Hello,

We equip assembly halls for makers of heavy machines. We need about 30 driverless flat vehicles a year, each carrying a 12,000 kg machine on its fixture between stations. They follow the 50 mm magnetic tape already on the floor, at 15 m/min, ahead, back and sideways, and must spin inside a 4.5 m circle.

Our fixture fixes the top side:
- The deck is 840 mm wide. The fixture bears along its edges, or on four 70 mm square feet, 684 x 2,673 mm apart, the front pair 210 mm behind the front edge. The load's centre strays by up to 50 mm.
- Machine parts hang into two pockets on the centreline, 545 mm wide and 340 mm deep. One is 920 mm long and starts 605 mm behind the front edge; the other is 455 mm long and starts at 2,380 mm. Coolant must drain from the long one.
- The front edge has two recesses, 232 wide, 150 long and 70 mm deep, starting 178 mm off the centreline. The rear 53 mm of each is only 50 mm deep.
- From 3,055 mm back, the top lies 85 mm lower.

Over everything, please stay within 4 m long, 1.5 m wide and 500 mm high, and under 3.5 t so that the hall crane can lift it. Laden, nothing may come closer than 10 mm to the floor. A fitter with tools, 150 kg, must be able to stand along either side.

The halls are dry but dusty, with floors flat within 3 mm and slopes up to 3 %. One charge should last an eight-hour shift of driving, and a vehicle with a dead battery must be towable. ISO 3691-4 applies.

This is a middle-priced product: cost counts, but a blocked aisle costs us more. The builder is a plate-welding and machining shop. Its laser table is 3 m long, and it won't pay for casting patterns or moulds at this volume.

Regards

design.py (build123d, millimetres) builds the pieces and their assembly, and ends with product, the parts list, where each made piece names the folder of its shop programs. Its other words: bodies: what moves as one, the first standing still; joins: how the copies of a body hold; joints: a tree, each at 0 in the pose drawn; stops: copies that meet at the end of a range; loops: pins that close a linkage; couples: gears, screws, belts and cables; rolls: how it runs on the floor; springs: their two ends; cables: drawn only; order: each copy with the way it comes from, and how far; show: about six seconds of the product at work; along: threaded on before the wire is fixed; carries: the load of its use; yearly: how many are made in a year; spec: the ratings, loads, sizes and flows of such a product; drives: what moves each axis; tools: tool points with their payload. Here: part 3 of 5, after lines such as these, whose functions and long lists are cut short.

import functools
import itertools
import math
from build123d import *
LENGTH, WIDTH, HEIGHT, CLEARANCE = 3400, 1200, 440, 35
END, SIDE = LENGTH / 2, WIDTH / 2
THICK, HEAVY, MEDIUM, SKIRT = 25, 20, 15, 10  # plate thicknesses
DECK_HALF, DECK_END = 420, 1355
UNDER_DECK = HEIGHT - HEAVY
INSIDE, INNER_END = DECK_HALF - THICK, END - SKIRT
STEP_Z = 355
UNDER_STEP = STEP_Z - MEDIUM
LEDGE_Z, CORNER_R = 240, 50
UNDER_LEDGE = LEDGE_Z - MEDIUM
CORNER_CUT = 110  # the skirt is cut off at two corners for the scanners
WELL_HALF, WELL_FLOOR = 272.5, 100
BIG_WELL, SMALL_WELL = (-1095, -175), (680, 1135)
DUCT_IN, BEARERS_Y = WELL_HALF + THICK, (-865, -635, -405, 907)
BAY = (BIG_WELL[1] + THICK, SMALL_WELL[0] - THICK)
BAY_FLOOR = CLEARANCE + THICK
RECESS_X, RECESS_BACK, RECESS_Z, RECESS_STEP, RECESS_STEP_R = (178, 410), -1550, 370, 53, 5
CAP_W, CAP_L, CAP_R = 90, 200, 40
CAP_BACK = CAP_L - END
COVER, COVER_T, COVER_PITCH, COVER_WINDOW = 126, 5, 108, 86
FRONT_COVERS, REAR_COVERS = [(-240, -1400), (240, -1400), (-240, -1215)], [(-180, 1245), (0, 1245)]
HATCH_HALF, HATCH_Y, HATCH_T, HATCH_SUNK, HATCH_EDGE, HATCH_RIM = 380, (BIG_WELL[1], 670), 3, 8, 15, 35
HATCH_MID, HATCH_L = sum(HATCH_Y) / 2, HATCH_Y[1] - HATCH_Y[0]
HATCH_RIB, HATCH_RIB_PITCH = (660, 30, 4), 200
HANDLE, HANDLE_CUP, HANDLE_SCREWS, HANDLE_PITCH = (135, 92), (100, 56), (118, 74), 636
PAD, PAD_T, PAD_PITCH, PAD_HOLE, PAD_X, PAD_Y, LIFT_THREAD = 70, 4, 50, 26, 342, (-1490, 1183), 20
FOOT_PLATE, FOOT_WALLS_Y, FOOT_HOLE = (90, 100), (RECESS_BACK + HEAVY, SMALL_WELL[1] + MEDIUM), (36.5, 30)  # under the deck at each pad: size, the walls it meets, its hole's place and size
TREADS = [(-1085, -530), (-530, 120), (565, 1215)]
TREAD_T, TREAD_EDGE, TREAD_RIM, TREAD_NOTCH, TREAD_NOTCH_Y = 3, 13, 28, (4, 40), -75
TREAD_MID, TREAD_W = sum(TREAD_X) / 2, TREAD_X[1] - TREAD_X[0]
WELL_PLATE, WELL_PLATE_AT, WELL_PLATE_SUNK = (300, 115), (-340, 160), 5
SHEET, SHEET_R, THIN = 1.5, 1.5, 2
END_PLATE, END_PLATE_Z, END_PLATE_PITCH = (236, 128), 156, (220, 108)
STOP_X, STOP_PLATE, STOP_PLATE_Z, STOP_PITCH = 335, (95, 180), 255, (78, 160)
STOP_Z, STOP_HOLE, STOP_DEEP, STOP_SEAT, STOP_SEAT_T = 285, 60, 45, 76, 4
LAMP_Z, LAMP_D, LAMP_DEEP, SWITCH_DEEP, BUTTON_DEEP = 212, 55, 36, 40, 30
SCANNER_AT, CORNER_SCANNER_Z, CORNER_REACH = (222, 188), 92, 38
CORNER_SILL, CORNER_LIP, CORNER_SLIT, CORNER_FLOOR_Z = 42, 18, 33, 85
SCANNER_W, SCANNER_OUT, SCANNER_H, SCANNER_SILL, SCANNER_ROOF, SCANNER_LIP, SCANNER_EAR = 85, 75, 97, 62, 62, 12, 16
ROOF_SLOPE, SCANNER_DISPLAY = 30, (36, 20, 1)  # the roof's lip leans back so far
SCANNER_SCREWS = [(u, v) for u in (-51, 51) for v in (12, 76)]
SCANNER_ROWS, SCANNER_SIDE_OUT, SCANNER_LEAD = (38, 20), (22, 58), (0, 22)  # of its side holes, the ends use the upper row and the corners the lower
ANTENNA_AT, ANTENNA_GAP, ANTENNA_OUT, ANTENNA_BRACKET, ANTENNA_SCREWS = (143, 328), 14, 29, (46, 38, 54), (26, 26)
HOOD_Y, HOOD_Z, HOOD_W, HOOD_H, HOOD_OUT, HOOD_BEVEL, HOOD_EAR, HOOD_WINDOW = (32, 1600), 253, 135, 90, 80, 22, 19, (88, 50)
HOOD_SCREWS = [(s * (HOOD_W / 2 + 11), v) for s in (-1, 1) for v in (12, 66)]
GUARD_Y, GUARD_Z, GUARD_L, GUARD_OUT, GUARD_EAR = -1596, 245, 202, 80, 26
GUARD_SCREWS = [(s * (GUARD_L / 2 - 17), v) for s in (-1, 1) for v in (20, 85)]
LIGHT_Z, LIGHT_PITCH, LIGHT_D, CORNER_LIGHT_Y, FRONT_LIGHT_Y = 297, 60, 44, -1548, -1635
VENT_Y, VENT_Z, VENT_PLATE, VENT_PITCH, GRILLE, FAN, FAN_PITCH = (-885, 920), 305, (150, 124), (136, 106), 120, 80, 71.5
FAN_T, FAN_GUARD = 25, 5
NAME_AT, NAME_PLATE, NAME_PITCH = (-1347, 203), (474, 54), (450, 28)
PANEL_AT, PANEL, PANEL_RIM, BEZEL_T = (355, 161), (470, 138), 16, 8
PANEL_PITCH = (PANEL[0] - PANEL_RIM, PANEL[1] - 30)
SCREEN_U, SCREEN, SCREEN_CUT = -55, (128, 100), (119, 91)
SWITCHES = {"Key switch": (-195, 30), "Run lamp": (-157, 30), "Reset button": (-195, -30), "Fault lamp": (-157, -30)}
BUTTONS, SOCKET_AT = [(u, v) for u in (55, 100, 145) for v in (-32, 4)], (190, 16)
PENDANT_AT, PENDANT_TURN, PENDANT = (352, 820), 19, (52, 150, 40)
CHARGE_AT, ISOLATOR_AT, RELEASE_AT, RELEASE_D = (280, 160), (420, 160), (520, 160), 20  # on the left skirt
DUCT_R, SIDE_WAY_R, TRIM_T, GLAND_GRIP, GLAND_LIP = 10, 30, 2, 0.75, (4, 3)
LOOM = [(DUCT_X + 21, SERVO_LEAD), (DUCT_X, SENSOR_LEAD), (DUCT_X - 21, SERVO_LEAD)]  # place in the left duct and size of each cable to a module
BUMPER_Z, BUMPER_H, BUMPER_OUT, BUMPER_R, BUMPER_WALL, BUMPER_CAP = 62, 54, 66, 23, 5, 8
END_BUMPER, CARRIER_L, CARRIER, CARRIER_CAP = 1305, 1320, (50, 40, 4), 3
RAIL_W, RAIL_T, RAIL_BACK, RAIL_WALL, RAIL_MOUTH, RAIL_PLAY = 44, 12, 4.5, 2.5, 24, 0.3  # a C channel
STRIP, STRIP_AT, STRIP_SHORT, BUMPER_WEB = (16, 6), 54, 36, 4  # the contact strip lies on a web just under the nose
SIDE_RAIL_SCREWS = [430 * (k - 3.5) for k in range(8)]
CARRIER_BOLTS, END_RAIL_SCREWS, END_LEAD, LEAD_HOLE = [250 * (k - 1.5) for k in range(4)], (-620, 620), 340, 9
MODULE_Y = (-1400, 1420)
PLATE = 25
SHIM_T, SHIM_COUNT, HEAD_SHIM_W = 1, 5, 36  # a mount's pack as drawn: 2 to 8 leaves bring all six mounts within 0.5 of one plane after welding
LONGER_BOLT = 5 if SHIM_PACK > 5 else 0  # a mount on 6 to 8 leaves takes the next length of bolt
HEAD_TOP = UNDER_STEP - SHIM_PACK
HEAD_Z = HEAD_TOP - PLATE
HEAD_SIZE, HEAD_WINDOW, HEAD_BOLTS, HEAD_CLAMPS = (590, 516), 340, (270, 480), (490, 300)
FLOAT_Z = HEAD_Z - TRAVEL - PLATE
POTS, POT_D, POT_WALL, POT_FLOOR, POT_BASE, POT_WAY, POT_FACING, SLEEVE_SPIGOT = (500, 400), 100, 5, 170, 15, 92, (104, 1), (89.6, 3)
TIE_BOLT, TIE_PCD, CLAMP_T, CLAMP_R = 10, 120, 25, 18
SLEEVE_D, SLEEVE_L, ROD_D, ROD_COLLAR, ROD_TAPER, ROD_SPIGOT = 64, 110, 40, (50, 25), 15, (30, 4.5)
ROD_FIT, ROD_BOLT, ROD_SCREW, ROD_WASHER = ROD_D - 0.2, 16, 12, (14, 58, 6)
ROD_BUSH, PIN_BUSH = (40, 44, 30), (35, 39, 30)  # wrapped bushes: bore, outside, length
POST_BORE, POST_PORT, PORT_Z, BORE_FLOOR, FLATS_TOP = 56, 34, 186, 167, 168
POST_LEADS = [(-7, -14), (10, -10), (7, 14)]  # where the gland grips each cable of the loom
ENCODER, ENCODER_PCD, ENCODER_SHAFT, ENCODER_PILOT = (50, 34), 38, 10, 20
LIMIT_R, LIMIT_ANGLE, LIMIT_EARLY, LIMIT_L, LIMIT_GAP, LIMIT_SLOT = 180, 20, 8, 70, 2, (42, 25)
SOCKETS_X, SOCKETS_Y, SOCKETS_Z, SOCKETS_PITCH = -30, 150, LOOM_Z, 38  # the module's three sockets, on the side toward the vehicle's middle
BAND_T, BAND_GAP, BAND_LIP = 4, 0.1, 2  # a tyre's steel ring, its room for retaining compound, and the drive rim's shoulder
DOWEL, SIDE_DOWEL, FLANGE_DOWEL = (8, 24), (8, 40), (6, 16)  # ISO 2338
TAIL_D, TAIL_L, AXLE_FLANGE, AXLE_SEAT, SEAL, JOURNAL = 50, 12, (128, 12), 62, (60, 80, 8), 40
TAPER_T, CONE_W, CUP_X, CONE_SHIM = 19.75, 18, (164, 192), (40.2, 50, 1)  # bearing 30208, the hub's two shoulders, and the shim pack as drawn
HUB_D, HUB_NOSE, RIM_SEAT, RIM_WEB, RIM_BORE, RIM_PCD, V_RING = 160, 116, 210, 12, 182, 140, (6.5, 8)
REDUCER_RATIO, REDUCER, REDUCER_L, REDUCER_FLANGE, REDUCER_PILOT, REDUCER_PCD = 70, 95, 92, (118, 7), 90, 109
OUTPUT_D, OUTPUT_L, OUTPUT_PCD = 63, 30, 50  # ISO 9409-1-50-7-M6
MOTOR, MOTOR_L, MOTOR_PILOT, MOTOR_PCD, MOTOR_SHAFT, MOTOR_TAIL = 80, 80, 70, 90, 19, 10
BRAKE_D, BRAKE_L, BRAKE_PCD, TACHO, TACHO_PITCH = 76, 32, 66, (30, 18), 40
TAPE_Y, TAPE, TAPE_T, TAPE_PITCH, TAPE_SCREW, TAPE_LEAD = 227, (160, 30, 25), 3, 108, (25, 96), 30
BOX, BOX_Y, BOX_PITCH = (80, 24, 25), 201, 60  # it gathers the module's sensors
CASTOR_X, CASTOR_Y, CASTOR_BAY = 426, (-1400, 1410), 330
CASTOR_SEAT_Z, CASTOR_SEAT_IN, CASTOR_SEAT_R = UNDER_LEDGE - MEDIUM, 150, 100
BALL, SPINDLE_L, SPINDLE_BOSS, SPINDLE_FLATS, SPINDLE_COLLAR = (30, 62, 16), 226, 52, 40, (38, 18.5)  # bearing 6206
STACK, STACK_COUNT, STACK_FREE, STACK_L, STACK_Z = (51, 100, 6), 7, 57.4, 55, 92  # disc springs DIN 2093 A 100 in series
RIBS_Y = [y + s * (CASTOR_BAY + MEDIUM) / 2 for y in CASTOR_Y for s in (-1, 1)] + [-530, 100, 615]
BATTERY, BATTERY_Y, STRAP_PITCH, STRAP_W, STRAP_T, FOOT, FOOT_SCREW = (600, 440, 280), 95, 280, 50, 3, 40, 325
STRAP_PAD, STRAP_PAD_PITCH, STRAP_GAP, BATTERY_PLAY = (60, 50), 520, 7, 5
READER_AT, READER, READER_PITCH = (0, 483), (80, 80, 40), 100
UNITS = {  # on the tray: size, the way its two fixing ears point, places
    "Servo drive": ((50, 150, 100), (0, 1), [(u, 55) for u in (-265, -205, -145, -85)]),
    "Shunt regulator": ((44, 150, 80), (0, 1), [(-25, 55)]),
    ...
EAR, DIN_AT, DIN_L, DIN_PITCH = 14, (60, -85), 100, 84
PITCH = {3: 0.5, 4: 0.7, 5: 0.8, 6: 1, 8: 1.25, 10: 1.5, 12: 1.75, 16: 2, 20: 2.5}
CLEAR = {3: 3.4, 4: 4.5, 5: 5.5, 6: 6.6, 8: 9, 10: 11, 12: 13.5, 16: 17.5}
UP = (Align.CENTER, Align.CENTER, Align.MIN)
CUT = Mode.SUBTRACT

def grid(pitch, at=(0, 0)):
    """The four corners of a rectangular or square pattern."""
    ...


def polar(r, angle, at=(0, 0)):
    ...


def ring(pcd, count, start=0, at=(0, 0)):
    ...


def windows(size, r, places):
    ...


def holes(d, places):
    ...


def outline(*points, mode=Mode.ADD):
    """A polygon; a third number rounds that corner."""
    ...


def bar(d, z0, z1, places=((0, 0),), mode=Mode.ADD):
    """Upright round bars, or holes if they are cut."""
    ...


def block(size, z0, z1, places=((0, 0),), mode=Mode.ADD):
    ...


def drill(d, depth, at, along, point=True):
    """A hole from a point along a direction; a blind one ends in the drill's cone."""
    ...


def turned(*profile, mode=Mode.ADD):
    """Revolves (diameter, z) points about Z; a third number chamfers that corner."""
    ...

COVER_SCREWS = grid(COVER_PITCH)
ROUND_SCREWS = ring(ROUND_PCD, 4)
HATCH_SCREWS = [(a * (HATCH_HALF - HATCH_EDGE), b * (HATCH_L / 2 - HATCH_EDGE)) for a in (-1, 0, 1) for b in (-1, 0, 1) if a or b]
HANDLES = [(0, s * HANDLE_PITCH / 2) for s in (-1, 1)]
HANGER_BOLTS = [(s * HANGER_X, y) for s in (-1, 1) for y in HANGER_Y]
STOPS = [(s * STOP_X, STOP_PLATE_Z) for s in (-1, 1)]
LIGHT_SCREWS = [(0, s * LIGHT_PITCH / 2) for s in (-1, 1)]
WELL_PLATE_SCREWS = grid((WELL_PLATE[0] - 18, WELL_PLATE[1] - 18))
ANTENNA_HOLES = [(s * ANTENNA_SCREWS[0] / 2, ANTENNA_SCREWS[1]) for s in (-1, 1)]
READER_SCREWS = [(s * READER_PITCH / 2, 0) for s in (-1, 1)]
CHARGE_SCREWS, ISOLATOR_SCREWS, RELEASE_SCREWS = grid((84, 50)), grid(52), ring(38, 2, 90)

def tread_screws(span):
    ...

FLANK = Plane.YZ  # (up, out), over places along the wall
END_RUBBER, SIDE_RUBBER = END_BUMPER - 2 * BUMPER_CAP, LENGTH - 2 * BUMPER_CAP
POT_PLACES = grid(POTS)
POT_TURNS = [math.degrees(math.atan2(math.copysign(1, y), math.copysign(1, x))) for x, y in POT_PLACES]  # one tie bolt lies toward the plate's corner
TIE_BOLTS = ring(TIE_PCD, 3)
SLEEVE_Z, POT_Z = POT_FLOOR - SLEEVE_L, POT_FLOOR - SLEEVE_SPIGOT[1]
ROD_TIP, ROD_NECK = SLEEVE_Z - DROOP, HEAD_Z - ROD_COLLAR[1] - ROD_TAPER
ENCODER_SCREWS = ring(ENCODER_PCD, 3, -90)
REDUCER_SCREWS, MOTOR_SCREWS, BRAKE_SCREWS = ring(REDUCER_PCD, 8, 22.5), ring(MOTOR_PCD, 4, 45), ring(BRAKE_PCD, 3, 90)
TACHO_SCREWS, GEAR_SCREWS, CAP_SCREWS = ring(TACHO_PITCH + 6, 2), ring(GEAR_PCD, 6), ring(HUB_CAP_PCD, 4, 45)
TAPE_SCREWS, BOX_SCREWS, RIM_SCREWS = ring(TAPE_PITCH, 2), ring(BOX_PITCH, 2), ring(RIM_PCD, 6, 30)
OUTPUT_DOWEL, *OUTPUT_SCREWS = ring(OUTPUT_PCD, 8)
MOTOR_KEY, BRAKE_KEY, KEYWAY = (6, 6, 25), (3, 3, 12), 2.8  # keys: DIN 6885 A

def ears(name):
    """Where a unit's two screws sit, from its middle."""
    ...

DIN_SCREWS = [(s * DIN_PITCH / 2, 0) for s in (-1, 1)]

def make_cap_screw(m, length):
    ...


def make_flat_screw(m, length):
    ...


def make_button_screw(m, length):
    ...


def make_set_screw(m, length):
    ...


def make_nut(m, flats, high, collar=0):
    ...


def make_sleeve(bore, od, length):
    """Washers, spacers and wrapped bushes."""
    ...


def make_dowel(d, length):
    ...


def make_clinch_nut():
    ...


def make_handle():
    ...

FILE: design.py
def make_stop_body():
    with BuildPart() as body:
        turned((0, -STOP_DEEP), (21, -STOP_DEEP), (21, -13), (22, -13), (22, 0), (29.5, 0), (29.5, 11, 1), (18.3, 11), (18.3, 5), (0, 5))
    return body.part


def make_stop_head():
    with BuildPart() as head:
        bar(40, 20, 39)
        fillet(head.edges().group_by(Axis.Z)[-1], 9.5)
        bar(18, 10.2, 20)
    return head.part


def make_stop_shroud():
    with BuildPart() as shroud:
        turned((22.3, 0), (52, 0), (52, 38), (48, 38), (48, 1), (22.3, 1))
        block((60, 28), 14, 38, mode=CUT)
    return shroud.part


def panel_device(head, high, barrel, deep):
    with BuildPart() as device:
        bar(head, 0, high)
        fillet(device.edges().group_by(Axis.Z)[-1], 0.45 * high)
        bar(barrel, -deep, 0)
    return device.part


def make_amber_lamp():
    return panel_device(LAMP_D, 6, 22, LAMP_DEEP)


def make_panel_lamp():
    return panel_device(29, 11, 22, SWITCH_DEEP)


def make_key_switch():
    with BuildPart() as switch:
        add(panel_device(29, 8, 22, SWITCH_DEEP))
        block((7, 26), 8, 20)
    return switch.part


def make_jog_button():
    with BuildPart() as button:
        add(panel_device(22, 3, 19, BUTTON_DEEP))
        bar(14.5, 3, 5)
    return button.part


def make_pendant_socket():
    with BuildPart() as socket:
        turned((0, -14), (19, -14), (19, 0), (23, 0), (23, 2), (20, 2), (20, 9), (15, 9), (15, 2), (0, 2))
    return socket.part


def make_pendant_plug():
    with BuildPart() as plug:
        turned((0, 2), (15, 2), (15, 9), (20, 9), (20, 3), (23, 3), (23, 14), (19, 14), (19, 32), (13, 40), (0, 40))
    return plug.part


def make_screen():
    with BuildPart() as screen:
        with BuildSketch():
            RectangleRounded(*SCREEN, 4)
        extrude(amount=5)
        block((96, 60), 4, 5, [(0, 3)], CUT)
        block((SCREEN_CUT[0] - 1, SCREEN_CUT[1] - 1), -30, 0)
        bar(3, -30, -22, grid((100, 70)), CUT)
    return screen.part


def make_screen_clamp():
    """The frame that draws the screen against the panel from behind."""
    with BuildPart() as clamp:
        block((SCREEN_CUT[0] + 8, SCREEN_CUT[1] + 8), -32, -THIN)
        block(SCREEN_CUT, -30, -THIN, mode=CUT)
        block((84, 56), -32, -30, mode=CUT)
        bar(CLEAR[3], -32, -30, grid((100, 70)), CUT)
    return clamp.part


def make_pendant():
    w, l, h = PENDANT
    with BuildPart() as pendant:
        block((w, l), 0, h - 4)
        fillet(pendant.edges(), 5)
    return pendant.part


def make_pendant_keys():
    w, l, h = PENDANT
    with BuildPart() as keys:
        block((w - 14, l - 30), h - 4, h - 3)
        bar(13, h - 3, h, [(u, 22 * (k - 2)) for u in (-9, 9) for k in range(5)])
    return keys.part


def make_pendant_boot():
    w, l, h = PENDANT
    with BuildPart() as boot:
        block((w - 6, 8), 3, h - 7, [(0, -l / 2 - 4)])
        with Locations(Location((0, -l / 2 - 8, h / 2 - 2), (90, 0, 0))):
            Cone(8, 5, 22, align=UP)
    return boot.part


def make_scanner():
    half = SCANNER_W / 2 - SHEET
    with BuildPart() as scanner:
        block((2 * half, 52), 8, 70, [(0, 32)])
        chamfer(scanner.edges().filter_by(Axis.Y).group_by(Axis.Z)[-1], 6)
        with Locations(Location((0, 58, 39), (-90, 0, 0))):
            Cone(29, 24, 25, align=UP)  # the optics
        block(SCANNER_DISPLAY[:2], 70 - SCANNER_DISPLAY[2], 70, [(0, 43)], CUT)
        for s, row, out in itertools.product((-1, 1), SCANNER_ROWS, SCANNER_SIDE_OUT):
            drill(4, 10, (s * half, row, out), (-s, 0, 0), point=False)
    return scanner.part


def make_antenna():
    """It stands on z = 0 between its two brackets."""
    with BuildPart() as antenna:
        turned((0, -12), (16, -12), (16, 0), (38, 0), (38, ANTENNA_GAP, 3), (16, ANTENNA_GAP), (16, 22), (11, 50), (9, 50), (6, 92, 1), (0, 92))
    return antenna.part


def light_foot():
    block((38, LIGHT_PITCH + 14), 0, 4)
    bar(CLEAR[5], 0, 4, LIGHT_SCREWS, CUT)


def make_side_light():
    with BuildPart() as light:
        light_foot()
        turned((0, 4), (30, 4), (30, 12), (LIGHT_D, 18), (LIGHT_D, 66), (LIGHT_D - 6, 66), (20, 71), (0, 72))
    return light.part


def make_front_light():
    with BuildPart() as light:
        light_foot()
        bar(24, 4, 36)
        with Locations((0, 0, 50)):
            Cylinder(LIGHT_D / 2, 58, rotation=(0, 90, 0))
    return light.part


def make_grille():
    with BuildPart() as grille:
        block((GRILLE, GRILLE), 0, 10)
        block((GRILLE - 6, GRILLE - 6), 0, 8, mode=CUT)
        bar(9, 0, 8, grid(FAN_PITCH))
        bar(4, 0, 9, grid(FAN_PITCH), CUT)
        for k in range(13):
            v = 9 * (k - 6)
            block((56, 3), 8, 10, [(0, v - 1.5)], CUT)
            with BuildSketch(FLANK):  # a louvre over each slot
                outline((v + 4.5, 10), (v + 1, 10), (v - 4, 13), (v - 4, 14.5))
            extrude(amount=GRILLE / 2, both=True)
    return grille.part


def make_fan():
    with BuildPart() as fan:
        with BuildSketch():
            RectangleRounded(FAN, FAN, 4)
            holes(FAN - 4, [(0, 0)])
            holes(4.3, grid(FAN_PITCH))
        extrude(amount=-FAN_T)
        bar(34, -23, 0)
        block((FAN - 2, 4), -3, 0)
        with Locations((0, 0, -14)), PolarLocations(25, 7):
            Box(22, 20, 1.2, rotation=(35, 0, 0))
    return fan.part


def make_finger_guard():
    with BuildPart() as guard:
        with BuildSketch(Plane.XY.offset(-FAN_GUARD)):
            for r in range(FAN // 2 - 2, 0, -8):
                Circle(r)
                Circle(r - 2, mode=CUT)
            for angle in (45, -45):
                Rectangle(FAN_PITCH * math.sqrt(2), 2.5, rotation=angle)
        extrude(amount=2)
        bar(8.5, -FAN_GUARD, 0, grid(FAN_PITCH))
        bar(CLEAR[4], -FAN_GUARD, 0, grid(FAN_PITCH), CUT)
    return guard.part


def make_switch_strip(length):
    with BuildPart() as strip:
        block((length, STRIP[0]), STRIP_AT, STRIP_AT + STRIP[1])
    return strip.part


def make_lead_bush(length):
    with BuildPart() as bush:
        turned((5.2, -3), (15, -3), (15, 0), (LEAD_HOLE + 0.3, 0), (LEAD_HOLE + 0.3, length, 1), (5.2, length))
    return bush.part


def make_gland(size, leads):
    """A split rubber block for a module wall, with its lip on z = 0. It grips its leads: places from its middle, and sizes."""
    with BuildPart() as gland:
        for more, high in ((GLAND_GRIP, -MEDIUM), GLAND_LIP):
            with BuildSketch():
                RectangleRounded(size[0] + 2 * more, size[1] + 2 * more, DUCT_R + more)
                for u, v, d in leads:
                    holes(d, [(u, v)])
            extrude(amount=high)
    return gland.part


def make_trim(size, r):
    """It lines a window's cut edge."""
    with BuildPart() as trim:
        with BuildSketch():
            RectangleRounded(*size, r)
            windows((size[0] - 2 * TRIM_T, size[1] - 2 * TRIM_T), r - TRIM_T, [(0, 0)])
        extrude(amount=-THICK)
    return trim.part


def make_charge_socket():
    with BuildPart() as socket:
        block((100, 66), 0, 4)
        block((58, 38), -60, 14)
        block((64, 44), 14, 20)  # its sprung cap, shut
        with Locations((0, 23, 14)):
            Cylinder(5, 40, rotation=(0, 90, 0))
        bar(CLEAR[5], 0, 4, CHARGE_SCREWS, CUT)
    return socket.part


def make_release_socket():
    with BuildPart() as socket:  # with its cap on
        block((28, 50), 0, 4)
        turned((0, -22), (RELEASE_D, -22), (RELEASE_D, 4), (24, 4), (24, 16, 1), (0, 16))
        bar(CLEAR[5], 0, 4, RELEASE_SCREWS, CUT)
    return socket.part


def make_isolator():
    with BuildPart() as switch:
        block((68, 68), 0, 5)
        bar(46, -55, 14)
        block((12, 46), 14, 32)
        bar(CLEAR[5], 0, 5, ISOLATOR_SCREWS, CUT)
    return switch.part


# ======== Bought parts of the running gear


def roller_ring(size, outer):
    # One ring of a sealed, bolted crossed roller bearing; the row of rollers is a ridge on the inner one
    d, h, w = size["pitch"], 0.7 * size["roller"], size["width"]
    with BuildPart() as race:
        if outer:
            turned((d + 0.5, 0), (size["od"], 0, 1), (size["od"], w, 1), (d + 0.5, w), (d + 0.5, w / 2 + h), (d + 0.5 + 2 * h, w / 2), (d + 0.5, w / 2 - h))
            bar(8 if size["tapped"] else CLEAR[8], 0, w, ring(size["outer"], 12), CUT)
            if not size["tapped"]:
                bar(14, 0, 8.6, ring(size["outer"], 12), CUT)
        else:
            turned((size["bore"], 0, 1), (d - 0.5, 0), (d - 0.5, w / 2 - h), (d, w / 2 - h), (d + 2 * h, w / 2), (d, w / 2 + h), (d - 0.5, w / 2 + h), (d - 0.5, w), (size["bore"], w, 1))
            bar(8, 0, w, ring(size["inner"], 12), CUT)
    return race.part


def make_tyre(od, bore, width):
    """The tread, cast onto its steel ring."""
    with BuildPart() as tread:
        turned((bore + 2 * BAND_T, 0), (od, 0, 2.5), (od, width, 2.5), (bore + 2 * BAND_T, width))
    return tread.part


def make_taper_cup():
    with BuildPart() as cup:
        turned((64.7, 0), (SEAL[1], 0, 1.5), (SEAL[1], 16), (72.6, 16))
    return cup.part


def make_taper_cone():
    # The row of rollers is a ridge on it
    with BuildPart() as cone:
        turned((JOURNAL, TAPER_T - CONE_W), (50.5, TAPER_T - CONE_W), (50.5, 4), (66.6, 3.9), (72, 15), (59.3, 16.3), (59.3, TAPER_T), (JOURNAL, TAPER_T, 1.5))
    return cone.part

def ball_ring(outer):
    # One ring of a sealed ball bearing; the row of balls is a ridge on the inner one
    bore, od, w = BALL
    pitch = (bore + od) / 2
    with BuildPart() as race:
        turned(*[(pitch + 0.2, 0), (od, 0, 1), (od, w, 1), (pitch + 0.2, w)] if outer else [(bore, 0, 1), (pitch - 5, 0), (pitch - 5, w), (bore, w, 1)])
        with Locations((0, 0, w / 2)):
            Torus(pitch / 2, 4.05 if outer else 4, mode=CUT if outer else Mode.ADD)
    return race.part


def make_lip_seal():
    d, od, w = SEAL
    with BuildPart() as seal:
        turned((d + 3.5, 0), (od, 0, 0.7), (od, w, 0.7), (od - 5, w), (od - 5, 2.2), (d + 5, 2.2), (d + 5, w - 0.4), (d + 3.7, w - 0.4), (d, 5.8), (d + 3.3, 2.2))
    return seal.part


def make_v_ring():
    """Its lip lies on z = 0."""
    bore, od, wide = HUB_D - 0.6, HUB_D + 2 * V_RING[0], V_RING[1]
    with BuildPart() as seal:
        turned((bore, 3), (od - 2, 0), (od, 0), (bore + 5, 3.5), (od, 3.5), (od, wide), (bore, wide))
    return seal.part


def make_lock_nut(m, od, high):
    with BuildPart() as nut:
        turned((m, 0), (od, 0, 3), (od, high - 4), (od - 6, high - 4), (od - 6, high, 1), (m, high))
        with PolarLocations(od / 2, 4):
            Box(5, 7, 2 * high, mode=CUT)
    return nut.part


def make_disc_springs():
    """In series, as preloaded: the first bears with its rim, the last with its bore."""
    (bore, od, t), high = STACK, STACK_L / STACK_COUNT
    disc = [(od, 0), (od - 3, 0), (bore, high - t), (bore, high), (bore + 3, high), (od, t)]
    with BuildPart() as stack:
        for k in range(STACK_COUNT):
            turned(*[(d, k * high + (high - z if k % 2 else z)) for d, z in disc])
    return stack.part


def make_key(width, high, length):
    """It lies along z and stands out along x."""
    with BuildPart() as key:
        with BuildSketch(Plane.YZ):
            SlotOverall(length, width, rotation=90)
        extrude(amount=high)
    return key.part


def make_reducer_housing():
    """Its mounting face lies on z = 0."""
    with BuildPart() as housing:
        with BuildSketch(Plane.XY.offset(-REDUCER_L)):
            RectangleRounded(MOTOR, MOTOR, 6)
        extrude(amount=22)
        bar(REDUCER, 22 - REDUCER_L, 0)
        bar(REDUCER_FLANGE[0], -REDUCER_FLANGE[1], 0)
        bar(REDUCER_PILOT - 0.02, 0, 10)
        turned((0, -REDUCER_L), (MOTOR_PILOT, -REDUCER_L), (MOTOR_PILOT, 3.5 - REDUCER_L), (44, 3.5 - REDUCER_L), (44, 38 - REDUCER_L), (70, 38 - REDUCER_L), (70, -14),
               (OUTPUT_D + 0.1, -14), (OUTPUT_D + 0.1, 10), (0, 10), mode=CUT)
        bar(CLEAR[5], -REDUCER_FLANGE[1], 0, REDUCER_SCREWS, CUT)
        bar(6, -REDUCER_L, 14 - REDUCER_L, MOTOR_SCREWS, CUT)
    return housing.part


MOTOR_KEY_AT = Pos(MOTOR_SHAFT / 2 - 3.5, 0, 20)
BRAKE_KEY_AT = Pos(MOTOR_TAIL / 2 - 1.8, 0, -MOTOR_L - 7)


def make_reducer_output():
    with BuildPart() as carrier:
        turned((0, -40), (69.8, -40), (69.8, -14.1), (OUTPUT_D, -14.1), (OUTPUT_D, OUTPUT_L, 0.5), (31.5, OUTPUT_L), (31.5, OUTPUT_L - 6), (0, OUTPUT_L - 6))
        bar(6, OUTPUT_L - 13, OUTPUT_L, OUTPUT_SCREWS, CUT)
        bar(FLANGE_DOWEL[0], OUTPUT_L - 7, OUTPUT_L, [OUTPUT_DOWEL], CUT)
    return carrier.part


def make_reducer_input():
    step, floor = 38.1 - REDUCER_L, 36 - REDUCER_L
    with BuildPart() as sun:
        turned((MOTOR_SHAFT, 4 - REDUCER_L, 0.5), (43.9, 4 - REDUCER_L), (43.9, step), (69.8, step), (69.8, -40.2), (0, -40.2), (0, floor), (MOTOR_SHAFT, floor))
        block((MOTOR_SHAFT / 2 + KEYWAY, MOTOR_KEY[0]), 4 - REDUCER_L, floor, [((MOTOR_SHAFT / 2 + KEYWAY) / 2, 0)], CUT)  # keyway, DIN 6885
    return sun.part


def make_motor_stator():
    """Its flange lies on z = 0; the brake rubs on its steel end shield."""
    with BuildPart() as motor:
        with BuildSketch():
            RectangleRounded(MOTOR, MOTOR, 6)
        extrude(amount=8 - MOTOR_L)
        bar(BRAKE_D, -MOTOR_L, 8 - MOTOR_L)
        bar(MOTOR_PILOT - 0.02, 0, 3)
        block((26, 20), -35, -11, [(0, MOTOR / 2 + 10)])  # power socket
        with Locations(*[Location((*polar(MOTOR_PCD / 2 + 5, a), -MOTOR_L), a) for a in range(45, 360, 90)]):
            Box(22, 14, MOTOR_L - 10, align=UP, mode=CUT)  # room for the screws
        turned((0, -MOTOR_L), (MOTOR_TAIL + 0.1, -MOTOR_L), (MOTOR_TAIL + 0.1, 14 - MOTOR_L), (50, 14 - MOTOR_L), (50, -16), (19.1, -16), (19.1, 3), (0, 3), mode=CUT)
        bar(CLEAR[6], -10, 0, MOTOR_SCREWS, CUT)
        bar(4, -MOTOR_L, 12 - MOTOR_L, [(v, u) for u, v in BRAKE_SCREWS], CUT)
    return motor.part


def make_motor_rotor():
    tip = -MOTOR_L - BRAKE_L - 14
    with BuildPart() as rotor:
        turned((0, tip), (8, tip, 0.3), (8, -MOTOR_L - 20), (MOTOR_TAIL, -MOTOR_L - 20, 0.5), (MOTOR_TAIL, 14.1 - MOTOR_L), (49, 14.1 - MOTOR_L), (49, -16.1), (MOTOR_SHAFT, -16.1), (MOTOR_SHAFT, 35, 0.5), (0, 35))
        add([MOTOR_KEY_AT * make_key(*MOTOR_KEY), BRAKE_KEY_AT * make_key(*BRAKE_KEY)], mode=CUT)
    return rotor.part


def make_brake_body():
    with BuildPart() as coil:
        turned((20, 9.7), (BRAKE_D, 9.7), (BRAKE_D, BRAKE_L, 0.9), (20, BRAKE_L))
        bar(7, 0, 10, BRAKE_SCREWS)
        bar(4.3, 0, BRAKE_L, BRAKE_SCREWS, CUT)
        bar(3, BRAKE_L - 8, BRAKE_L, TACHO_SCREWS, CUT)
    return coil.part


def make_brake_plate():
    with BuildPart() as armature:
        turned((20, 5.5), (BRAKE_D - 1, 5.5), (BRAKE_D - 1, 9.5), (20, 9.5))
        bar(7.4, 5.5, 9.5, BRAKE_SCREWS, CUT)
    return armature.part


def make_brake_disc():
    with BuildPart() as disc:
        turned((MOTOR_TAIL, 0), (57, 0), (57, 5.5), (18, 5.5), (18, 14), (MOTOR_TAIL, 14))
        block((BRAKE_KEY[0], MOTOR_TAIL / 2 + 1.4), 0, 14, [(0, (MOTOR_TAIL / 2 + 1.4) / 2)], CUT)
    return disc.part


def make_motor_encoder():
    with BuildPart() as housing:
        with BuildSketch():
            SlotOverall(TACHO_PITCH + 16, 12)
            holes(CLEAR[3], TACHO_SCREWS)
        extrude(amount=3)
        bar(TACHO[0], 0, TACHO[1])
        turned((0, 0), (9, 0), (9, 3), (26, 3), (26, TACHO[1] - 2), (0, TACHO[1] - 2), mode=CUT)
    return housing.part


def make_code_disc():
    with BuildPart() as disc:
        turned((8.04, 3.2), (16, 3.2), (16, 11), (25, 11), (25, 12), (8.04, 12))  # bonded to the shaft
    return disc.part


def make_swivel_encoder():
    with BuildPart() as housing:
        turned((0, 0), (ENCODER[0], 0), (ENCODER[0], ENCODER[1], 1), (ENCODER_SHAFT + 0.1, ENCODER[1]), (ENCODER_SHAFT + 0.1, 24), (30, 24), (30, 12), (0, 12))
        bar(ENCODER_PILOT - 0.02, -4, 0)
        bar(4, 0, 8, ENCODER_SCREWS, CUT)
    return housing.part


def make_encoder_shaft():
    with BuildPart() as shaft:
        turned((0, 12.2), (29.8, 12.2), (29.8, 23.9), (ENCODER_SHAFT - 0.02, 23.9), (ENCODER_SHAFT - 0.02, ENCODER[1] + 18, 0.5), (0, ENCODER[1] + 18))
        block((2, 10), ENCODER[1] + 1, ENCODER[1] + 18, [(-ENCODER_SHAFT / 2, 0)], CUT)  # flat for the set screw
    return shaft.part


def make_limit_switch():
    with BuildPart() as switch:
        turned((0, -LIMIT_L), (12, -LIMIT_L, 1), (12, 0, 0.5), (0, 0))
    return switch.part


def make_tape_sensor():
    with BuildPart() as sensor:
        block(TAPE, -TAPE[2], 0)
        bar(4, -10, 0, TAPE_SCREWS, CUT)
    return sensor.part


def make_sensor_box():
    with BuildPart() as box:
        block(BOX, 0, BOX[2])
        bar(4, 0, 10, BOX_SCREWS, CUT)
    return box.part


def make_post_gland():
    """A split rubber plug in the king post's mouth, with its lip on z = 0; it takes the cables' pull and twist off the motors."""
    with BuildPart() as gland:
        turned((0, -10), (POST_BORE + 0.6, -10, 1), (POST_BORE + 0.6, 0), (POST_BORE + 8, 0), (POST_BORE + 8, 8, 2), (0, 8))
        for at, (_, d) in zip(POST_LEADS, LOOM):
            bar(d, -10, 8, [at], CUT)
    return gland.part


def make_module_socket(m, _):
    """Its flange lies on z = 0, and the plug screws onto its nose."""
    with BuildPart() as socket:
        turned((0, -25), (m, -25), (m, 0), (m + 5, 0), (m + 5, 3), (m - 2, 3), (m - 2, 15), (m - 6, 15), (m - 6, 3), (0, 3))
    return socket.part


def make_module_plug(m, length):
    with BuildPart() as plug:
        turned((0, 3), (m - 6, 3), (m - 6, 15), (m - 2, 15), (m - 2, 5), (m + 3, 5), (m + 3, 22), (m, 22), (m, length - 12), (m - 6, length), (0, length))
    return plug.part


# ======== Bought parts of the battery bay

BATTERY_POSTS = [(-220, 195), (-140, 195), (200, 195), (120, 195)]  # plus, minus, data, charge-enable contact


def make_battery():
    with BuildPart() as pack:
        block(BATTERY, 0, BATTERY[2])
        fillet(pack.edges().filter_by(Axis.Z), 6)
        bar(26, BATTERY[2], BATTERY[2] + 10, BATTERY_POSTS)
        for s in (-1, 1):  # lifting handles
            block((16, 130), BATTERY[2], BATTERY[2] + 32, [(s * 240, 0)])
            block((16, 106), BATTERY[2], BATTERY[2] + 22, [(s * 240, 0)], CUT)
    return pack.part


def make_strap_pad():
    # It takes up what the battery's height strays: 10 thick as sold, drawn as the strap squeezes it
    with BuildPart() as pad:
        block(STRAP_PAD, -STRAP_GAP, 0)
    return pad.part


def make_unit(name):
    """A cased unit with two fixing ears and its terminals on top."""
    (w, l, h), way, _ = UNITS[name]
    with BuildPart() as unit:
        block((w + 2 * EAR * way[0], l + 2 * EAR * way[1]), 0, 2)
        block((w, l), 0, h - 8)
        block((w - 10, l - 10), h - 8, h)
        bar(CLEAR[4], 0, 2, ears(name), CUT)
    return unit.part


def make_din_rail():
    with BuildPart() as rail:  # IEC 60715, 35 x 7.5
        with BuildSketch(Plane.YZ):
            half = [(13.5, 0), (13.5, 6.5), (17.5, 6.5), (17.5, 7.5), (12.5, 7.5), (12.5, 1)]
            outline(*half, *[(-u, v) for u, v in half[::-1]])
        extrude(amount=DIN_L / 2, both=True)
        bar(CLEAR[4], 0, 1, DIN_SCREWS, CUT)
    return rail.part


def make_rail_relay(width, length, high):
    with BuildPart() as relay:
        block((width, length), 7.5, high - 20)
        block((width, 60), 7.5, high)
        for s in (-1, 1):
            with BuildSketch(Plane.YZ):  # the catches on the rail's lips
                outline((s * 17.6, 7.5), (s * 17.6, 6.5), (s * 16.9, 6.5), (s * 18, 3), (s * 19, 3), (s * 19, 7.5))
            extrude(amount=width / 2, both=True)
    return relay.part


def make_tag_reader():
    with BuildPart() as reader:
        block(READER, -THICK, READER[2] - THICK)
        block((READER_PITCH + 16, 40), 0, 4)
        bar(CLEAR[5], 0, 4, READER_SCREWS, CUT)
    return reader.part


# ======== Parts list: each piece with its function, its places and how it is had

PARTS = {}
S235, S355, DC01, C45, CRMO = "mild steel S235", "structural steel S355", "steel DC01", "steel C45", "alloy steel 42CrMo4"
YELLOW, RED, ZINC, BARE = "#f4d520 paint", "#d8201c paint", "zinc steel", "ground steel"
OVER, BOTH = Rot(180, 0, 0), (1, -1)


def made(name, places, material=S235, finish=YELLOW, **more):
    folder = name.lower().replace(" ", "_")
    PARTS[name] = (globals()["make_" + folder], places, dict(folder=folder, material=material, finish=finish, **more))


def bought(name, make, places, sold_as, material=None, finish=None, grams=None, **more):
    entry = dict(bought=sold_as, material=material, finish=finish, grams=grams, **more)
    PARTS[name] = (make, places, {word: value for word, value in entry.items() if value is not None})


def screws(name, standard, m, length, places, finish=ZINC):
    make = {"ISO4762": make_cap_screw, "ISO10642": make_flat_screw, "ISO7380": make_button_screw, "ISO4026": make_set_screw}[standard]
    bought(name, functools.partial(make, m, length), places, f"{standard} M{m}x{length}", finish=finish)


def thread(m, z0, z1, places=((0, 0),), male=False, pitch=None):
    return [{"male": male, "d": m, "pitch": pitch or PITCH[m], "from": [u, v, z0], "to": [u, v, z1]} for u, v in places]


def on(frames, points=((0, 0),), z=0, then=Location()):
    """A pattern of places on each of several frames."""
    return [frame * Pos(u, v, z) * then for frame in frames for u, v in points]


def across(y, z=0, x=0):
    """A plate that stands across the vehicle; its thickness runs from y toward the nose."""
    return Pos(x, y, z) * Plane.XZ.location


def along(x, y=0, z=0):
    """A plate that stands along the vehicle; its thickness runs from x to the right."""
    return Pos(x, y, z) * Plane.YZ.location


def flank(s, x, y, z):
    """A place on the right (s = 1) or left (s = -1) wall, facing out."""
    return Pos(s * x, y, z) * Rot(0, 0, 90 - 90 * s) * Plane.YZ.location


def pair(x, t, y=0, z=0):
    """A plate of thickness t along each side, its outer face at x."""
    return [along(x - t, y, z), along(-x, y, z)]


def sides(x, y, z):
    return [Pos(s * x, y, z) * Rot(0, 0, 90 - 90 * s) for s in BOTH]


TURNS = [Rot(0, 0, 0), Rot(0, 0, 180)]
END_FACES = [turn * across(-END) for turn in TURNS]
SIDE_FACES = [turn * along(SIDE) for turn in TURNS]
CORNER_FACES = [turn * Pos((CORNER_CUT + SKIRT) / 2 - SIDE, (CORNER_CUT + SKIRT) / 2 - END) * Rot(0, 0, -45) * across(-SKIRT) for turn in TURNS]
DECK, LEDGE = Pos(0, 0, UNDER_DECK), (LEDGE_Z + UNDER_LEDGE) / 2
CASTORS = [Pos(s * CASTOR_X, y) for y in CASTOR_Y for s in BOTH]
MODULES = [Pos(0, y) for y in MODULE_Y]
HALVES = [module * turn for module in MODULES for turn in TURNS]
HANGERS = HALVES[:2]
RECESS_MID, RECESS_WALL_Z = sum(RECESS_X) / 2, (RECESS_Z + UNDER_DECK) / 2

# ---- Frame
made("Front deck", [DECK])
made("Rear deck", [DECK])
made("Rear step", [Pos(0, 0, UNDER_STEP)])
made("Riser", [across(DECK_END, (STEP_Z + UNDER_DECK) / 2)])
made("Front girder", pair(DECK_HALF, THICK))
made("Main girder", pair(DECK_HALF, THICK))
made("Module wall", [across(BIG_WELL[0]), across(SMALL_WELL[1] + MEDIUM)])
made("Bay wall", [across(BAY[0]), across(SMALL_WELL[0])])
made("Right long well wall", pair(DUCT_IN, THICK)[:1])
made("Left long well wall", pair(DUCT_IN, THICK)[1:])
made("Short well wall", pair(DUCT_IN, THICK))
made("Long well floor", [Pos(0, 0, WELL_FLOOR - THICK)])
made("Short well floor", [Pos(0, 0, WELL_FLOOR - THICK)])
made("Long duct floor", [Pos(s * (INSIDE + DUCT_IN) / 2, 0, CLEARANCE) for s in BOTH])
made("Short duct floor", [Pos(s * (INSIDE + DUCT_IN) / 2, 0, CLEARANCE) for s in BOTH])
made("Well bearer", [across(y, (WELL_FLOOR - THICK + CLEARANCE) / 2) for y in BEARERS_Y])
made("Bay floor", [Pos(0, 0, CLEARANCE)])
made("Battery stop", [Pos(0, BATTERY_Y + s * (BATTERY[1] + MEDIUM + BATTERY_PLAY) / 2, BAY_FLOOR) for s in BOTH])
made("Front wall", on(END_FACES[:1], z=-SKIRT))
made("Rear wall", on(END_FACES[1:], z=-SKIRT))
made("Stop seat", on(END_FACES, [(u, STOP_Z) for u, _ in STOPS], -SKIRT - STOP_SEAT_T))
made("Right skirt", pair(SIDE, SKIRT)[:1])
made("Left skirt", pair(SIDE, SKIRT)[1:])
made("Round skirt", TURNS)
made("Corner wall", on(CORNER_FACES, z=-SKIRT))
made("Corner floor", on(CORNER_FACES, [(0, CORNER_FLOOR_Z)], then=Rot(90, 0, 0)))
made("Front ledge", [Pos(DECK_HALF, -END, LEDGE), Pos(-DECK_HALF, -END, LEDGE) * Rot(0, 180, 0)])
made("Rear ledge", [Pos(DECK_HALF, END, LEDGE) * OVER, Pos(-DECK_HALF, END, LEDGE) * TURNS[1]])
made("Middle ledge", sides((DECK_HALF + SIDE) / 2, (TREADS[1][1] + TREADS[2][0]) / 2, UNDER_LEDGE))
made("Long tread seat", [Pos(x, 0, UNDER_LEDGE) for x in (0, -2 * TREAD_MID)])
made("Short tread seat", [Pos(x, 0, UNDER_LEDGE) for x in (0, -2 * TREAD_MID)])
made("Ledge rib", [Pos(0, y) * turn * across(0) for turn in TURNS for y in RIBS_Y])
made("Ledge floor", [Pos(s * TREAD_MID, 0, CLEARANCE) for s in BOTH])
made("Castor seat", [p for y in CASTOR_Y for p in sides(CASTOR_X, y, CASTOR_SEAT_Z)])
made("Corner cap", sides(RECESS_X[1], CAP_L / 2 - END, RECESS_Z))
made("Recess floor", sides((DECK_HALF + RECESS_X[0] - HEAVY) / 2, (CAP_BACK - INNER_END) / 2, RECESS_Z - HEAVY))
made("Recess step", sides(RECESS_MID, RECESS_BACK - RECESS_STEP / 2, RECESS_Z))
made("Recess back", [across(RECESS_BACK + HEAVY, RECESS_WALL_Z, s * (RECESS_MID - HEAVY / 2)) for s in BOTH])
made("Recess side", pair(RECESS_X[0], HEAVY, (RECESS_BACK - INNER_END) / 2, RECESS_WALL_Z))
made("Cover seat", on([DECK], FRONT_COVERS + REAR_COVERS))
made("Round seat", [MODULES[0] * DECK])
made("Hatch seat", [Pos(0, HATCH_MID, UNDER_DECK)])
made("Hanger seat", on(HANGERS, z=UNDER_DECK - HEAVY))
made("Foot plate", [Pos(s * INSIDE, y, UNDER_DECK - HEAVY / 2) * Rot(0, 90 - 90 * s, 0) for y in FOOT_WALLS_Y for s in BOTH])

# ---- Covers
COVERS = on([Pos(0, 0, HEIGHT - COVER_T)], FRONT_COVERS + REAR_COVERS)
ROUND = MODULES[0] * Pos(0, 0, HEIGHT - COVER_T)
HATCH = Pos(0, HATCH_MID, HEIGHT - HATCH_SUNK)
PADS = [Pos(s * PAD_X, y, HEIGHT) for y in PAD_Y for s in BOTH]
WELL_PLATES = [flank(-s, -WELL_HALF - WELL_PLATE_SUNK, *WELL_PLATE_AT) for s in BOTH]
END_PLATES = on(END_FACES, [(0, END_PLATE_Z)])
NAME_PLATES = on(SIDE_FACES, [NAME_AT])
made("Square cover", COVERS)
made("Round cover", [ROUND])
screws("Cover screw", "ISO10642", 5, 16, on(COVERS, COVER_SCREWS, COVER_T) + on([ROUND], ROUND_SCREWS, COVER_T))
made("Hatch", [HATCH])
made("Hatch rib", [HATCH * across(k * HATCH_RIB_PITCH, -HATCH_RIB[1] / 2) for k in (-1, 0, 1)])
screws("Hatch screw", "ISO7380", 8, 12, on([HATCH], HATCH_SCREWS, HATCH_T), "blackened steel")
bought("Handle", make_handle, on([HATCH], HANDLES, HATCH_T), "recessed folding handle 135 x 92", "stainless steel 304", "stainless steel", 260)
screws("Handle screw", "ISO10642", 4, 8, on(PARTS["Handle"][1], grid(HANDLE_SCREWS), 3))
made("Pad", PADS, finish=ZINC)
screws("Pad screw", "ISO10642", 5, 16, on(PADS, grid(PAD_PITCH), PAD_T))
made("Short tread", sides(TREAD_MID, sum(TREADS[0]) / 2, LEDGE_Z - TREAD_T), DC01)
made("Long tread", [p for span in TREADS[1:] for p in sides(TREAD_MID, sum(span) / 2, LEDGE_Z - TREAD_T)], DC01)
screws("Tread screw", "ISO7380", 5, 12, [Pos(s * x, y, LEDGE_Z) for s in BOTH for span in TREADS for x, y in tread_screws(span)])
made("Well plate", WELL_PLATES, DC01)
screws("Well plate screw", "ISO7380", 5, 10, on(WELL_PLATES, WELL_PLATE_SCREWS, THIN))
made("End plate", END_PLATES, DC01)
made("Name plate", NAME_PLATES, DC01)
screws("Name plate screw", "ISO7380", 4, 10, on(NAME_PLATES, grid(NAME_PITCH), THIN))

# ---- Stop buttons and lamps
STOP_PLATES = on(END_FACES, STOPS)
STOP_BUTTONS = on(END_FACES, [(u, STOP_Z) for u, _ in STOPS], 1 - SKIRT)
LAMPS = on(END_FACES, [(u, LAMP_Z) for u, _ in STOPS], THIN)
E_STOP = "one-piece emergency stop switch 24 V with two NC contacts in its M22 barrel, mushroom head 40"
made("Stop plate", STOP_PLATES, DC01, RED)
screws("Plate screw", "ISO7380", 5, 10, on(STOP_PLATES, grid(STOP_PITCH), THIN) + on(END_PLATES, grid(END_PLATE_PITCH), THIN))
bought("Stop shroud", make_stop_shroud, on(STOP_BUTTONS, z=-1), "guard collar 52 mm for a 22 mm mushroom head", "PA6", "#ffc800 plastic", 18)
bought("Stop body", make_stop_body, STOP_BUTTONS, E_STOP, "PA6", "black plastic", 26, threads=thread(22, -13, -0.5, male=True, pitch=1.5))
bought("Stop head", make_stop_head, STOP_BUTTONS, E_STOP, "PA6", "red plastic", 14)
bought("Amber lamp", make_amber_lamp, LAMPS, "LED signal lamp 24 V 2 W, lens 55 mm, M22 neck", "PC", "#ffe680 plastic", 40, threads=thread(22, -14, 0, male=True, pitch=1.5))


def ring_nuts(name, m, pitch, places):
    bought(name, functools.partial(make_nut, m, m + 4, 4), on(places, then=OVER), f"panel nut M{m} x {pitch}", "brass C360", "nickel", threads=thread(m, 0, 4, pitch=pitch))


ring_nuts("Stop nut", 22, 1.5, on(STOP_BUTTONS, z=-1 - STOP_SEAT_T))
ring_nuts("Lamp nut", 22, 1.5, on(LAMPS, z=-THIN))

# ---- Scanners and antenna
END_SCANNERS, CORNER_SCANNERS = on(END_FACES, [SCANNER_AT]), on(CORNER_FACES, [(0, CORNER_SCANNER_Z)])
SCANNERS = END_SCANNERS + on(CORNER_SCANNERS, z=CORNER_REACH)
SCANNER_THREADS = [{"male": False, "d": 4, "pitch": PITCH[4], "from": [s * (SCANNER_W / 2 - SHEET), row, out], "to": [s * (SCANNER_W / 2 - SHEET - 10), row, out]}
                   for s in BOTH for row in SCANNER_ROWS for out in SCANNER_SIDE_OUT]
made("Scanner roof", END_SCANNERS, DC01, RED)
made("Corner roof", CORNER_SCANNERS, DC01, RED)
made("Corner cheek", [frame * place for frame in CORNER_SCANNERS for place in pair(SCANNER_W / 2, SHEET)], DC01, RED)
made("Corner sill", on(SCANNERS[2:], z=SCANNER_OUT - SHEET), DC01, RED)
made("Scanner guard", END_SCANNERS, DC01, RED)
bought("Scanner", make_scanner, SCANNERS, "laser obstacle scanner 24 V 4 W, range 3 m", "PC", "black plastic", 300, threads=SCANNER_THREADS)
screws("Scanner screw", "ISO7380", 4, 8, [f * Pos(s * SCANNER_W / 2, SCANNER_ROWS[k // 2], out) * Rot(0, 90 * s, 0) for k, f in enumerate(SCANNERS) for s in BOTH for out in SCANNER_SIDE_OUT])
screws("Roof screw", "ISO4762", 5, 10, on(END_SCANNERS + CORNER_SCANNERS, SCANNER_SCREWS, SHEET))
ANTENNA_BRACKETS = [END_FACES[0] * Pos(*ANTENNA_AT) * turn * Pos(0, ANTENNA_GAP / 2) for turn in TURNS]
ANTENNA = Pos(ANTENNA_AT[0], -END - ANTENNA_OUT, ANTENNA_AT[1] - ANTENNA_GAP / 2)
made("Antenna bracket", ANTENNA_BRACKETS, DC01, RED)
screws("Antenna screw", "ISO7380", 4, 10, on(ANTENNA_BRACKETS, ANTENNA_HOLES, THIN))
bought("Antenna", make_antenna, [ANTENNA], "stub antenna 2.4 GHz, M16 stud", "ABS", "black plastic", 50, threads=thread(16, -12, 0, male=True, pitch=1))
ring_nuts("Antenna nut", 16, 1, on([ANTENNA], z=-THIN))

# ---- Warning lights under their hoods
HOODS = [flank(s, DECK_HALF, y, HOOD_Z) for y in HOOD_Y for s in BOTH]
GUARDS = [flank(s, DECK_HALF, GUARD_Y, GUARD_Z) for s in BOTH]
SIDE_LIGHTS = [flank(s, DECK_HALF, y, LIGHT_Z) for y in (CORNER_LIGHT_Y, *HOOD_Y) for s in BOTH]
FRONT_LIGHTS = [flank(s, DECK_HALF, FRONT_LIGHT_Y, LIGHT_Z) for s in BOTH]
made("Hood", HOODS, DC01, RED)
screws("Hood screw", "ISO7380", 5, 10, on(HOODS, HOOD_SCREWS, SHEET))
made("Right guard", GUARDS[:1], DC01, RED)
made("Left guard", GUARDS[1:], DC01, RED)
bought("Guard nut", make_clinch_nut, on(GUARDS, GUARD_SCREWS, SHEET), "CLINCH M5")
screws("Guard screw", "ISO4762", 5, 30, on(GUARDS, GUARD_SCREWS, -THICK, OVER))
bought("Side light", make_side_light, SIDE_LIGHTS, "LED floor line light 24 V 6 W, axial, 72 deep", "aluminium A380", "black paint", 250)
bought("Front light", make_front_light, FRONT_LIGHTS, "LED floor line light 24 V 6 W, on a stalk, 72 deep", "aluminium A380", "black paint", 250)
screws("Light screw", "ISO4762", 5, 12, on(SIDE_LIGHTS + FRONT_LIGHTS, LIGHT_SCREWS, 4))

# ---- Filter fans: all four blow in; the air crosses the bay and leaves under the ledges
VENTS = [flank(s, DECK_HALF, y, VENT_Z) for y in VENT_Y for s in BOTH]
made("Vent plate", VENTS, DC01)
bought("Grille", make_grille, on(VENTS, z=THIN), "louvred filter grille 120 x 120", "ABS", "white plastic", 70, threads=thread(4, 0, 9, grid(FAN_PITCH)))
bought("Fan", make_fan, VENTS, "axial fan 80 x 80 x 25, 24 V 2 W", "PBT-GF30", "black plastic", 85)
bought("Finger guard", make_finger_guard, on(VENTS, z=-FAN_T), "finger guard for an 80 mm fan", "PA6", "black plastic", 8)
screws("Fan screw", "ISO7380", 4, 40, on(VENTS, grid(FAN_PITCH), -FAN_T - FAN_GUARD, OVER))
screws("Vent screw", "ISO7380", 4, 10, on(VENTS, grid(VENT_PITCH), THIN))

# ---- Control panel and pendant
PANEL_FACE = SIDE_FACES[0] * Pos(*PANEL_AT, THIN)
SCREEN_FACE, SOCKET = PANEL_FACE * Pos(SCREEN_U, 0), PANEL_FACE * Pos(*SOCKET_AT)
PENDANT_PLACE = Pos(*PENDANT_AT, HEIGHT) * Rot(0, 0, PENDANT_TURN)
made("Control panel", on([PANEL_FACE], z=-THIN), DC01)
made("Bezel", [PANEL_FACE])
screws("Bezel screw", "ISO7380", 5, 20, on([PANEL_FACE], grid(PANEL_PITCH), BEZEL_T))
bought("Screen", make_screen, [SCREEN_FACE], "touch screen 4.3 inch, 24 V 5 W", "ABS", "#9aa0b4 plastic", 300, threads=thread(3, -30, -22, grid((100, 70))))
bought("Screen clamp", make_screen_clamp, [SCREEN_FACE], "clamping frame for a 4.3 inch panel", "ABS", "dark grey plastic", 40)
screws("Screen screw", "ISO4762", 3, 8, on([SCREEN_FACE], grid((100, 70)), -32, OVER))
for name, make, sold_as, colour in (("Key switch", make_key_switch, "key selector switch 22 mm, off, manual or automatic, 24 V", "black"), ("Run lamp", make_panel_lamp, "LED pilot lamp 22 mm, 24 V 0.5 W, green", "#6fe3b0"),
                                    ("Reset button", make_panel_lamp, "push button 22 mm, 1 NO, 24 V, blue", "#2f7de0"), ("Fault lamp", make_panel_lamp, "LED pilot lamp 22 mm, 24 V 0.5 W, amber", "#ff9a1f")):
    bought(name, make, on([PANEL_FACE], [SWITCHES[name]]), sold_as, "PA6", colour + " plastic", 30, threads=thread(22, -14, 0, male=True, pitch=1.5))
ring_nuts("Switch nut", 22, 1.5, on([PANEL_FACE], SWITCHES.values(), -THIN))
bought("Jog button", make_jog_button, on([PANEL_FACE], BUTTONS), "metal push button 19 mm, 1 NO, 24 V", "stainless steel 304", "stainless steel", 22, threads=thread(19, -16, 0, male=True, pitch=1))
bought("Pendant socket", make_pendant_socket, [SOCKET], "circular panel socket 20 mm, 8 poles", "zinc", "nickel", 15, threads=thread(19, -14, 0, male=True, pitch=1) + thread(20, 2, 9, male=True, pitch=1))
bought("Pendant plug", make_pendant_plug, [SOCKET], "circular cable plug 20 mm, 8 poles", "zinc", "nickel", 25, threads=thread(20, 3, 9, pitch=1))
ring_nuts("Button nut", 19, 1, on([PANEL_FACE], BUTTONS + [SOCKET_AT], -THIN))
for name, make, colour, grams in (("Pendant", make_pendant, "#ffa31a plastic", 220), ("Pendant keys", make_pendant_keys, "#3a3f55 plastic", 30), ("Pendant boot", make_pendant_boot, "black plastic", 30)):
    bought(name, make, [PENDANT_PLACE], "control pendant with ten keys, one of them a two-channel hold-to-run key, 24 V, coiled lead", "ABS", colour, grams)
CHARGE, ISOLATOR, RELEASE = (flank(-1, SIDE, *at) for at in (CHARGE_AT, ISOLATOR_AT, RELEASE_AT))
bought("Charge socket", make_charge_socket, [CHARGE], "battery charging socket 175 A, two poles, two pilot and two auxiliary contacts, with a sprung cap", "PC", "grey plastic", 250)
bought("Isolator", make_isolator, [ISOLATOR], "battery isolator switch 48 V 200 A", "PA6-GF30", "red plastic", 280)
bought("Release socket", make_release_socket, [RELEASE], "circular flange socket 20 mm, 2 poles, 24 V 10 A, with a cap", "zinc", "nickel", 40)
screws("Socket screw", "ISO4762", 5, 12, on([CHARGE], CHARGE_SCREWS, 4) + on([ISOLATOR], ISOLATOR_SCREWS, 5) + on([RELEASE], RELEASE_SCREWS, 4))

# ---- Bumpers
CARRIERS = on(END_FACES, [(0, BUMPER_Z)])
END_EDGES, SIDE_EDGES = on(CARRIERS, z=CARRIER[1]), on(SIDE_FACES, [(0, BUMPER_Z)])
RUBBER = dict(material="rubber EPDM", finish="#2a2a30 rubber")
made("Bumper carrier", CARRIERS)
made("Carrier cap", [f * along(s * (CARRIER_L - CARRIER_CAP) / 2) for f in CARRIERS for s in BOTH])
made("End rail", END_EDGES, "aluminium 6063-T6", "aluminium")
made("Side rail", SIDE_EDGES, "aluminium 6063-T6", "aluminium")
screws("Carrier bolt", "ISO10642", 6, 55, on(END_EDGES, [(u, 0) for u in CARRIER_BOLTS], RAIL_BACK))
screws("End rail screw", "ISO10642", 4, 10, on(END_EDGES, [(u, 0) for u in END_RAIL_SCREWS], RAIL_BACK))
screws("Side rail screw", "ISO10642", 6, 16, on(SIDE_EDGES, [(u, 0) for u in SIDE_RAIL_SCREWS], RAIL_BACK))
made("End bumper", END_EDGES, **RUBBER)
made("Side bumper", SIDE_EDGES, **RUBBER)
made("Short bumper", SIDE_EDGES, **RUBBER)
made("Bumper cap", [f * along(s * (length - BUMPER_CAP) / 2) for frames, length in ((END_EDGES, END_BUMPER), (SIDE_EDGES, LENGTH)) for f in frames for s in BOTH], **RUBBER)

for name, frames, u, length in (("End", CARRIERS, END_LEAD, SKIRT + CARRIER[1] + RAIL_T), ("Side", SIDE_EDGES, 0, SKIRT + RAIL_T)):
    bought(name + " grommet", functools.partial(make_lead_bush, length), on(frames, [(u, 0)], -SKIRT), f"sleeve grommet 5 x 9, {length} long", "rubber", "black rubber")
bought("End strip", functools.partial(make_switch_strip, END_RUBBER - 2 * STRIP_SHORT), END_EDGES, "contact strip for a safety edge, 24 V, 1.2 m, lead at its end", "TPE", "black rubber", 130)
bought("Side strip", functools.partial(make_switch_strip, SIDE_RUBBER - 2 * STRIP_SHORT), SIDE_EDGES, "contact strip for a safety edge, 24 V, 3.3 m, lead at its end", "TPE", "black rubber", 340)

# ---- Suspension
BEARING_STEEL = dict(material="bearing steel 100Cr6", finish=BARE)
GALVANISED = dict(material="galvanised steel DX51D", finish=ZINC)
DARK = "#3c3f44 paint"
POT_AXES = on(MODULES, POT_PLACES)


def sleeve(name, size, places, sold_as, **more):
    bought(name, functools.partial(make_sleeve, *size), places, sold_as, **{"material": S235, "finish": ZINC, **more})


def bush(name, size, places):
    sleeve(name, size, places, "wrapped composite bush {} x {} x {}".format(*size), finish="bronze")


def dowel(name, size, places):
    bought(name, functools.partial(make_dowel, *size), places, "ISO2338 {}x{}".format(*size), finish=BARE)


def crossed_rollers(name, size, frames, turn, rating, grams):
    sold_as = "bolted crossed roller bearing {bore} x {od} x {width}, static ".format(**size) + rating
    outer = thread(8, 0, size["width"], ring(size["outer"], 12)) if size["tapped"] else None
    bought(name + " outer ring", functools.partial(roller_ring, size, True), frames, sold_as, grams=grams[0], threads=outer, **BEARING_STEEL)
    bought(name + " inner ring", functools.partial(roller_ring, size, False), on(frames, then=Rot(0, 0, turn)), sold_as, grams=grams[1], threads=thread(8, 0, size["width"], ring(size["inner"], 12)), **BEARING_STEEL)


made("Hanger beam", on(HANGERS, z=UNDER_STEP), finish=DARK)
screws("Hanger bolt", "ISO4762", 12, 45, on(HANGERS, HANGER_BOLTS, UNDER_DECK), "blackened steel")
made("Head shim", [half * Pos(0, HEAD_BOLTS[1] / 2, HEAD_TOP + k * SHIM_T) for half in HALVES for k in range(SHIM_COUNT)], **GALVANISED)
made("Head plate", on(MODULES, z=HEAD_Z), S355, DARK)
screws("Head bolt", "ISO4762", 16, 45 + LONGER_BOLT, on(MODULES, grid(HEAD_BOLTS), HEAD_Z, OVER))
made("Guide rod", POT_AXES, CRMO, BARE)
bought("Rod bolt", functools.partial(make_flat_screw, ROD_BOLT, 45), on(POT_AXES, z=HEAD_TOP), "countersunk socket screw M16 x 45, class 10.9", CRMO, ZINC, threads=thread(ROD_BOLT, -45, -12, male=True))
made("Spring", on(POT_AXES, z=POT_FLOOR), "spring steel", "#2457a6 paint")
made("Floating plate", on(MODULES, z=FLOAT_Z), S355, DARK)
made("Loom fence", on(MODULES, z=FLOAT_Z + PLATE), finish=DARK)
made("Spring pot", POT_AXES, finish=DARK)
made("Guide sleeve", on(POT_AXES, z=SLEEVE_Z), S355, DARK)
made("Sleeve clamp", [axis * Pos(0, 0, POT_FLOOR - POT_BASE) * Rot(0, 0, turn) for axis, turn in zip(POT_AXES, itertools.cycle(POT_TURNS))], S355, DARK)
screws("Tie bolt", "ISO4762", TIE_BOLT, 150, on(PARTS["Sleeve clamp"][1], TIE_BOLTS, -CLAMP_T, OVER))
bush("Rod bush", ROD_BUSH, [axis * Pos(0, 0, SLEEVE_Z + z) for axis in POT_AXES for z in (0, SLEEVE_L - ROD_BUSH[2])])
sleeve("Rod washer", ROD_WASHER, on(POT_AXES, z=ROD_TIP, then=OVER), "heavy washer 14 x 58 x 6")
screws("Rod screw", "ISO4762", ROD_SCREW, 25, on(POT_AXES, z=ROD_TIP - ROD_WASHER[2], then=OVER))

# ---- The modules' connectors
SOCKET_BRACKETS = [module * Pos(0, s * SOCKETS_Y) for module, s in zip(MODULES, BOTH)]
made("Socket bracket", SOCKET_BRACKETS, finish=ZINC)
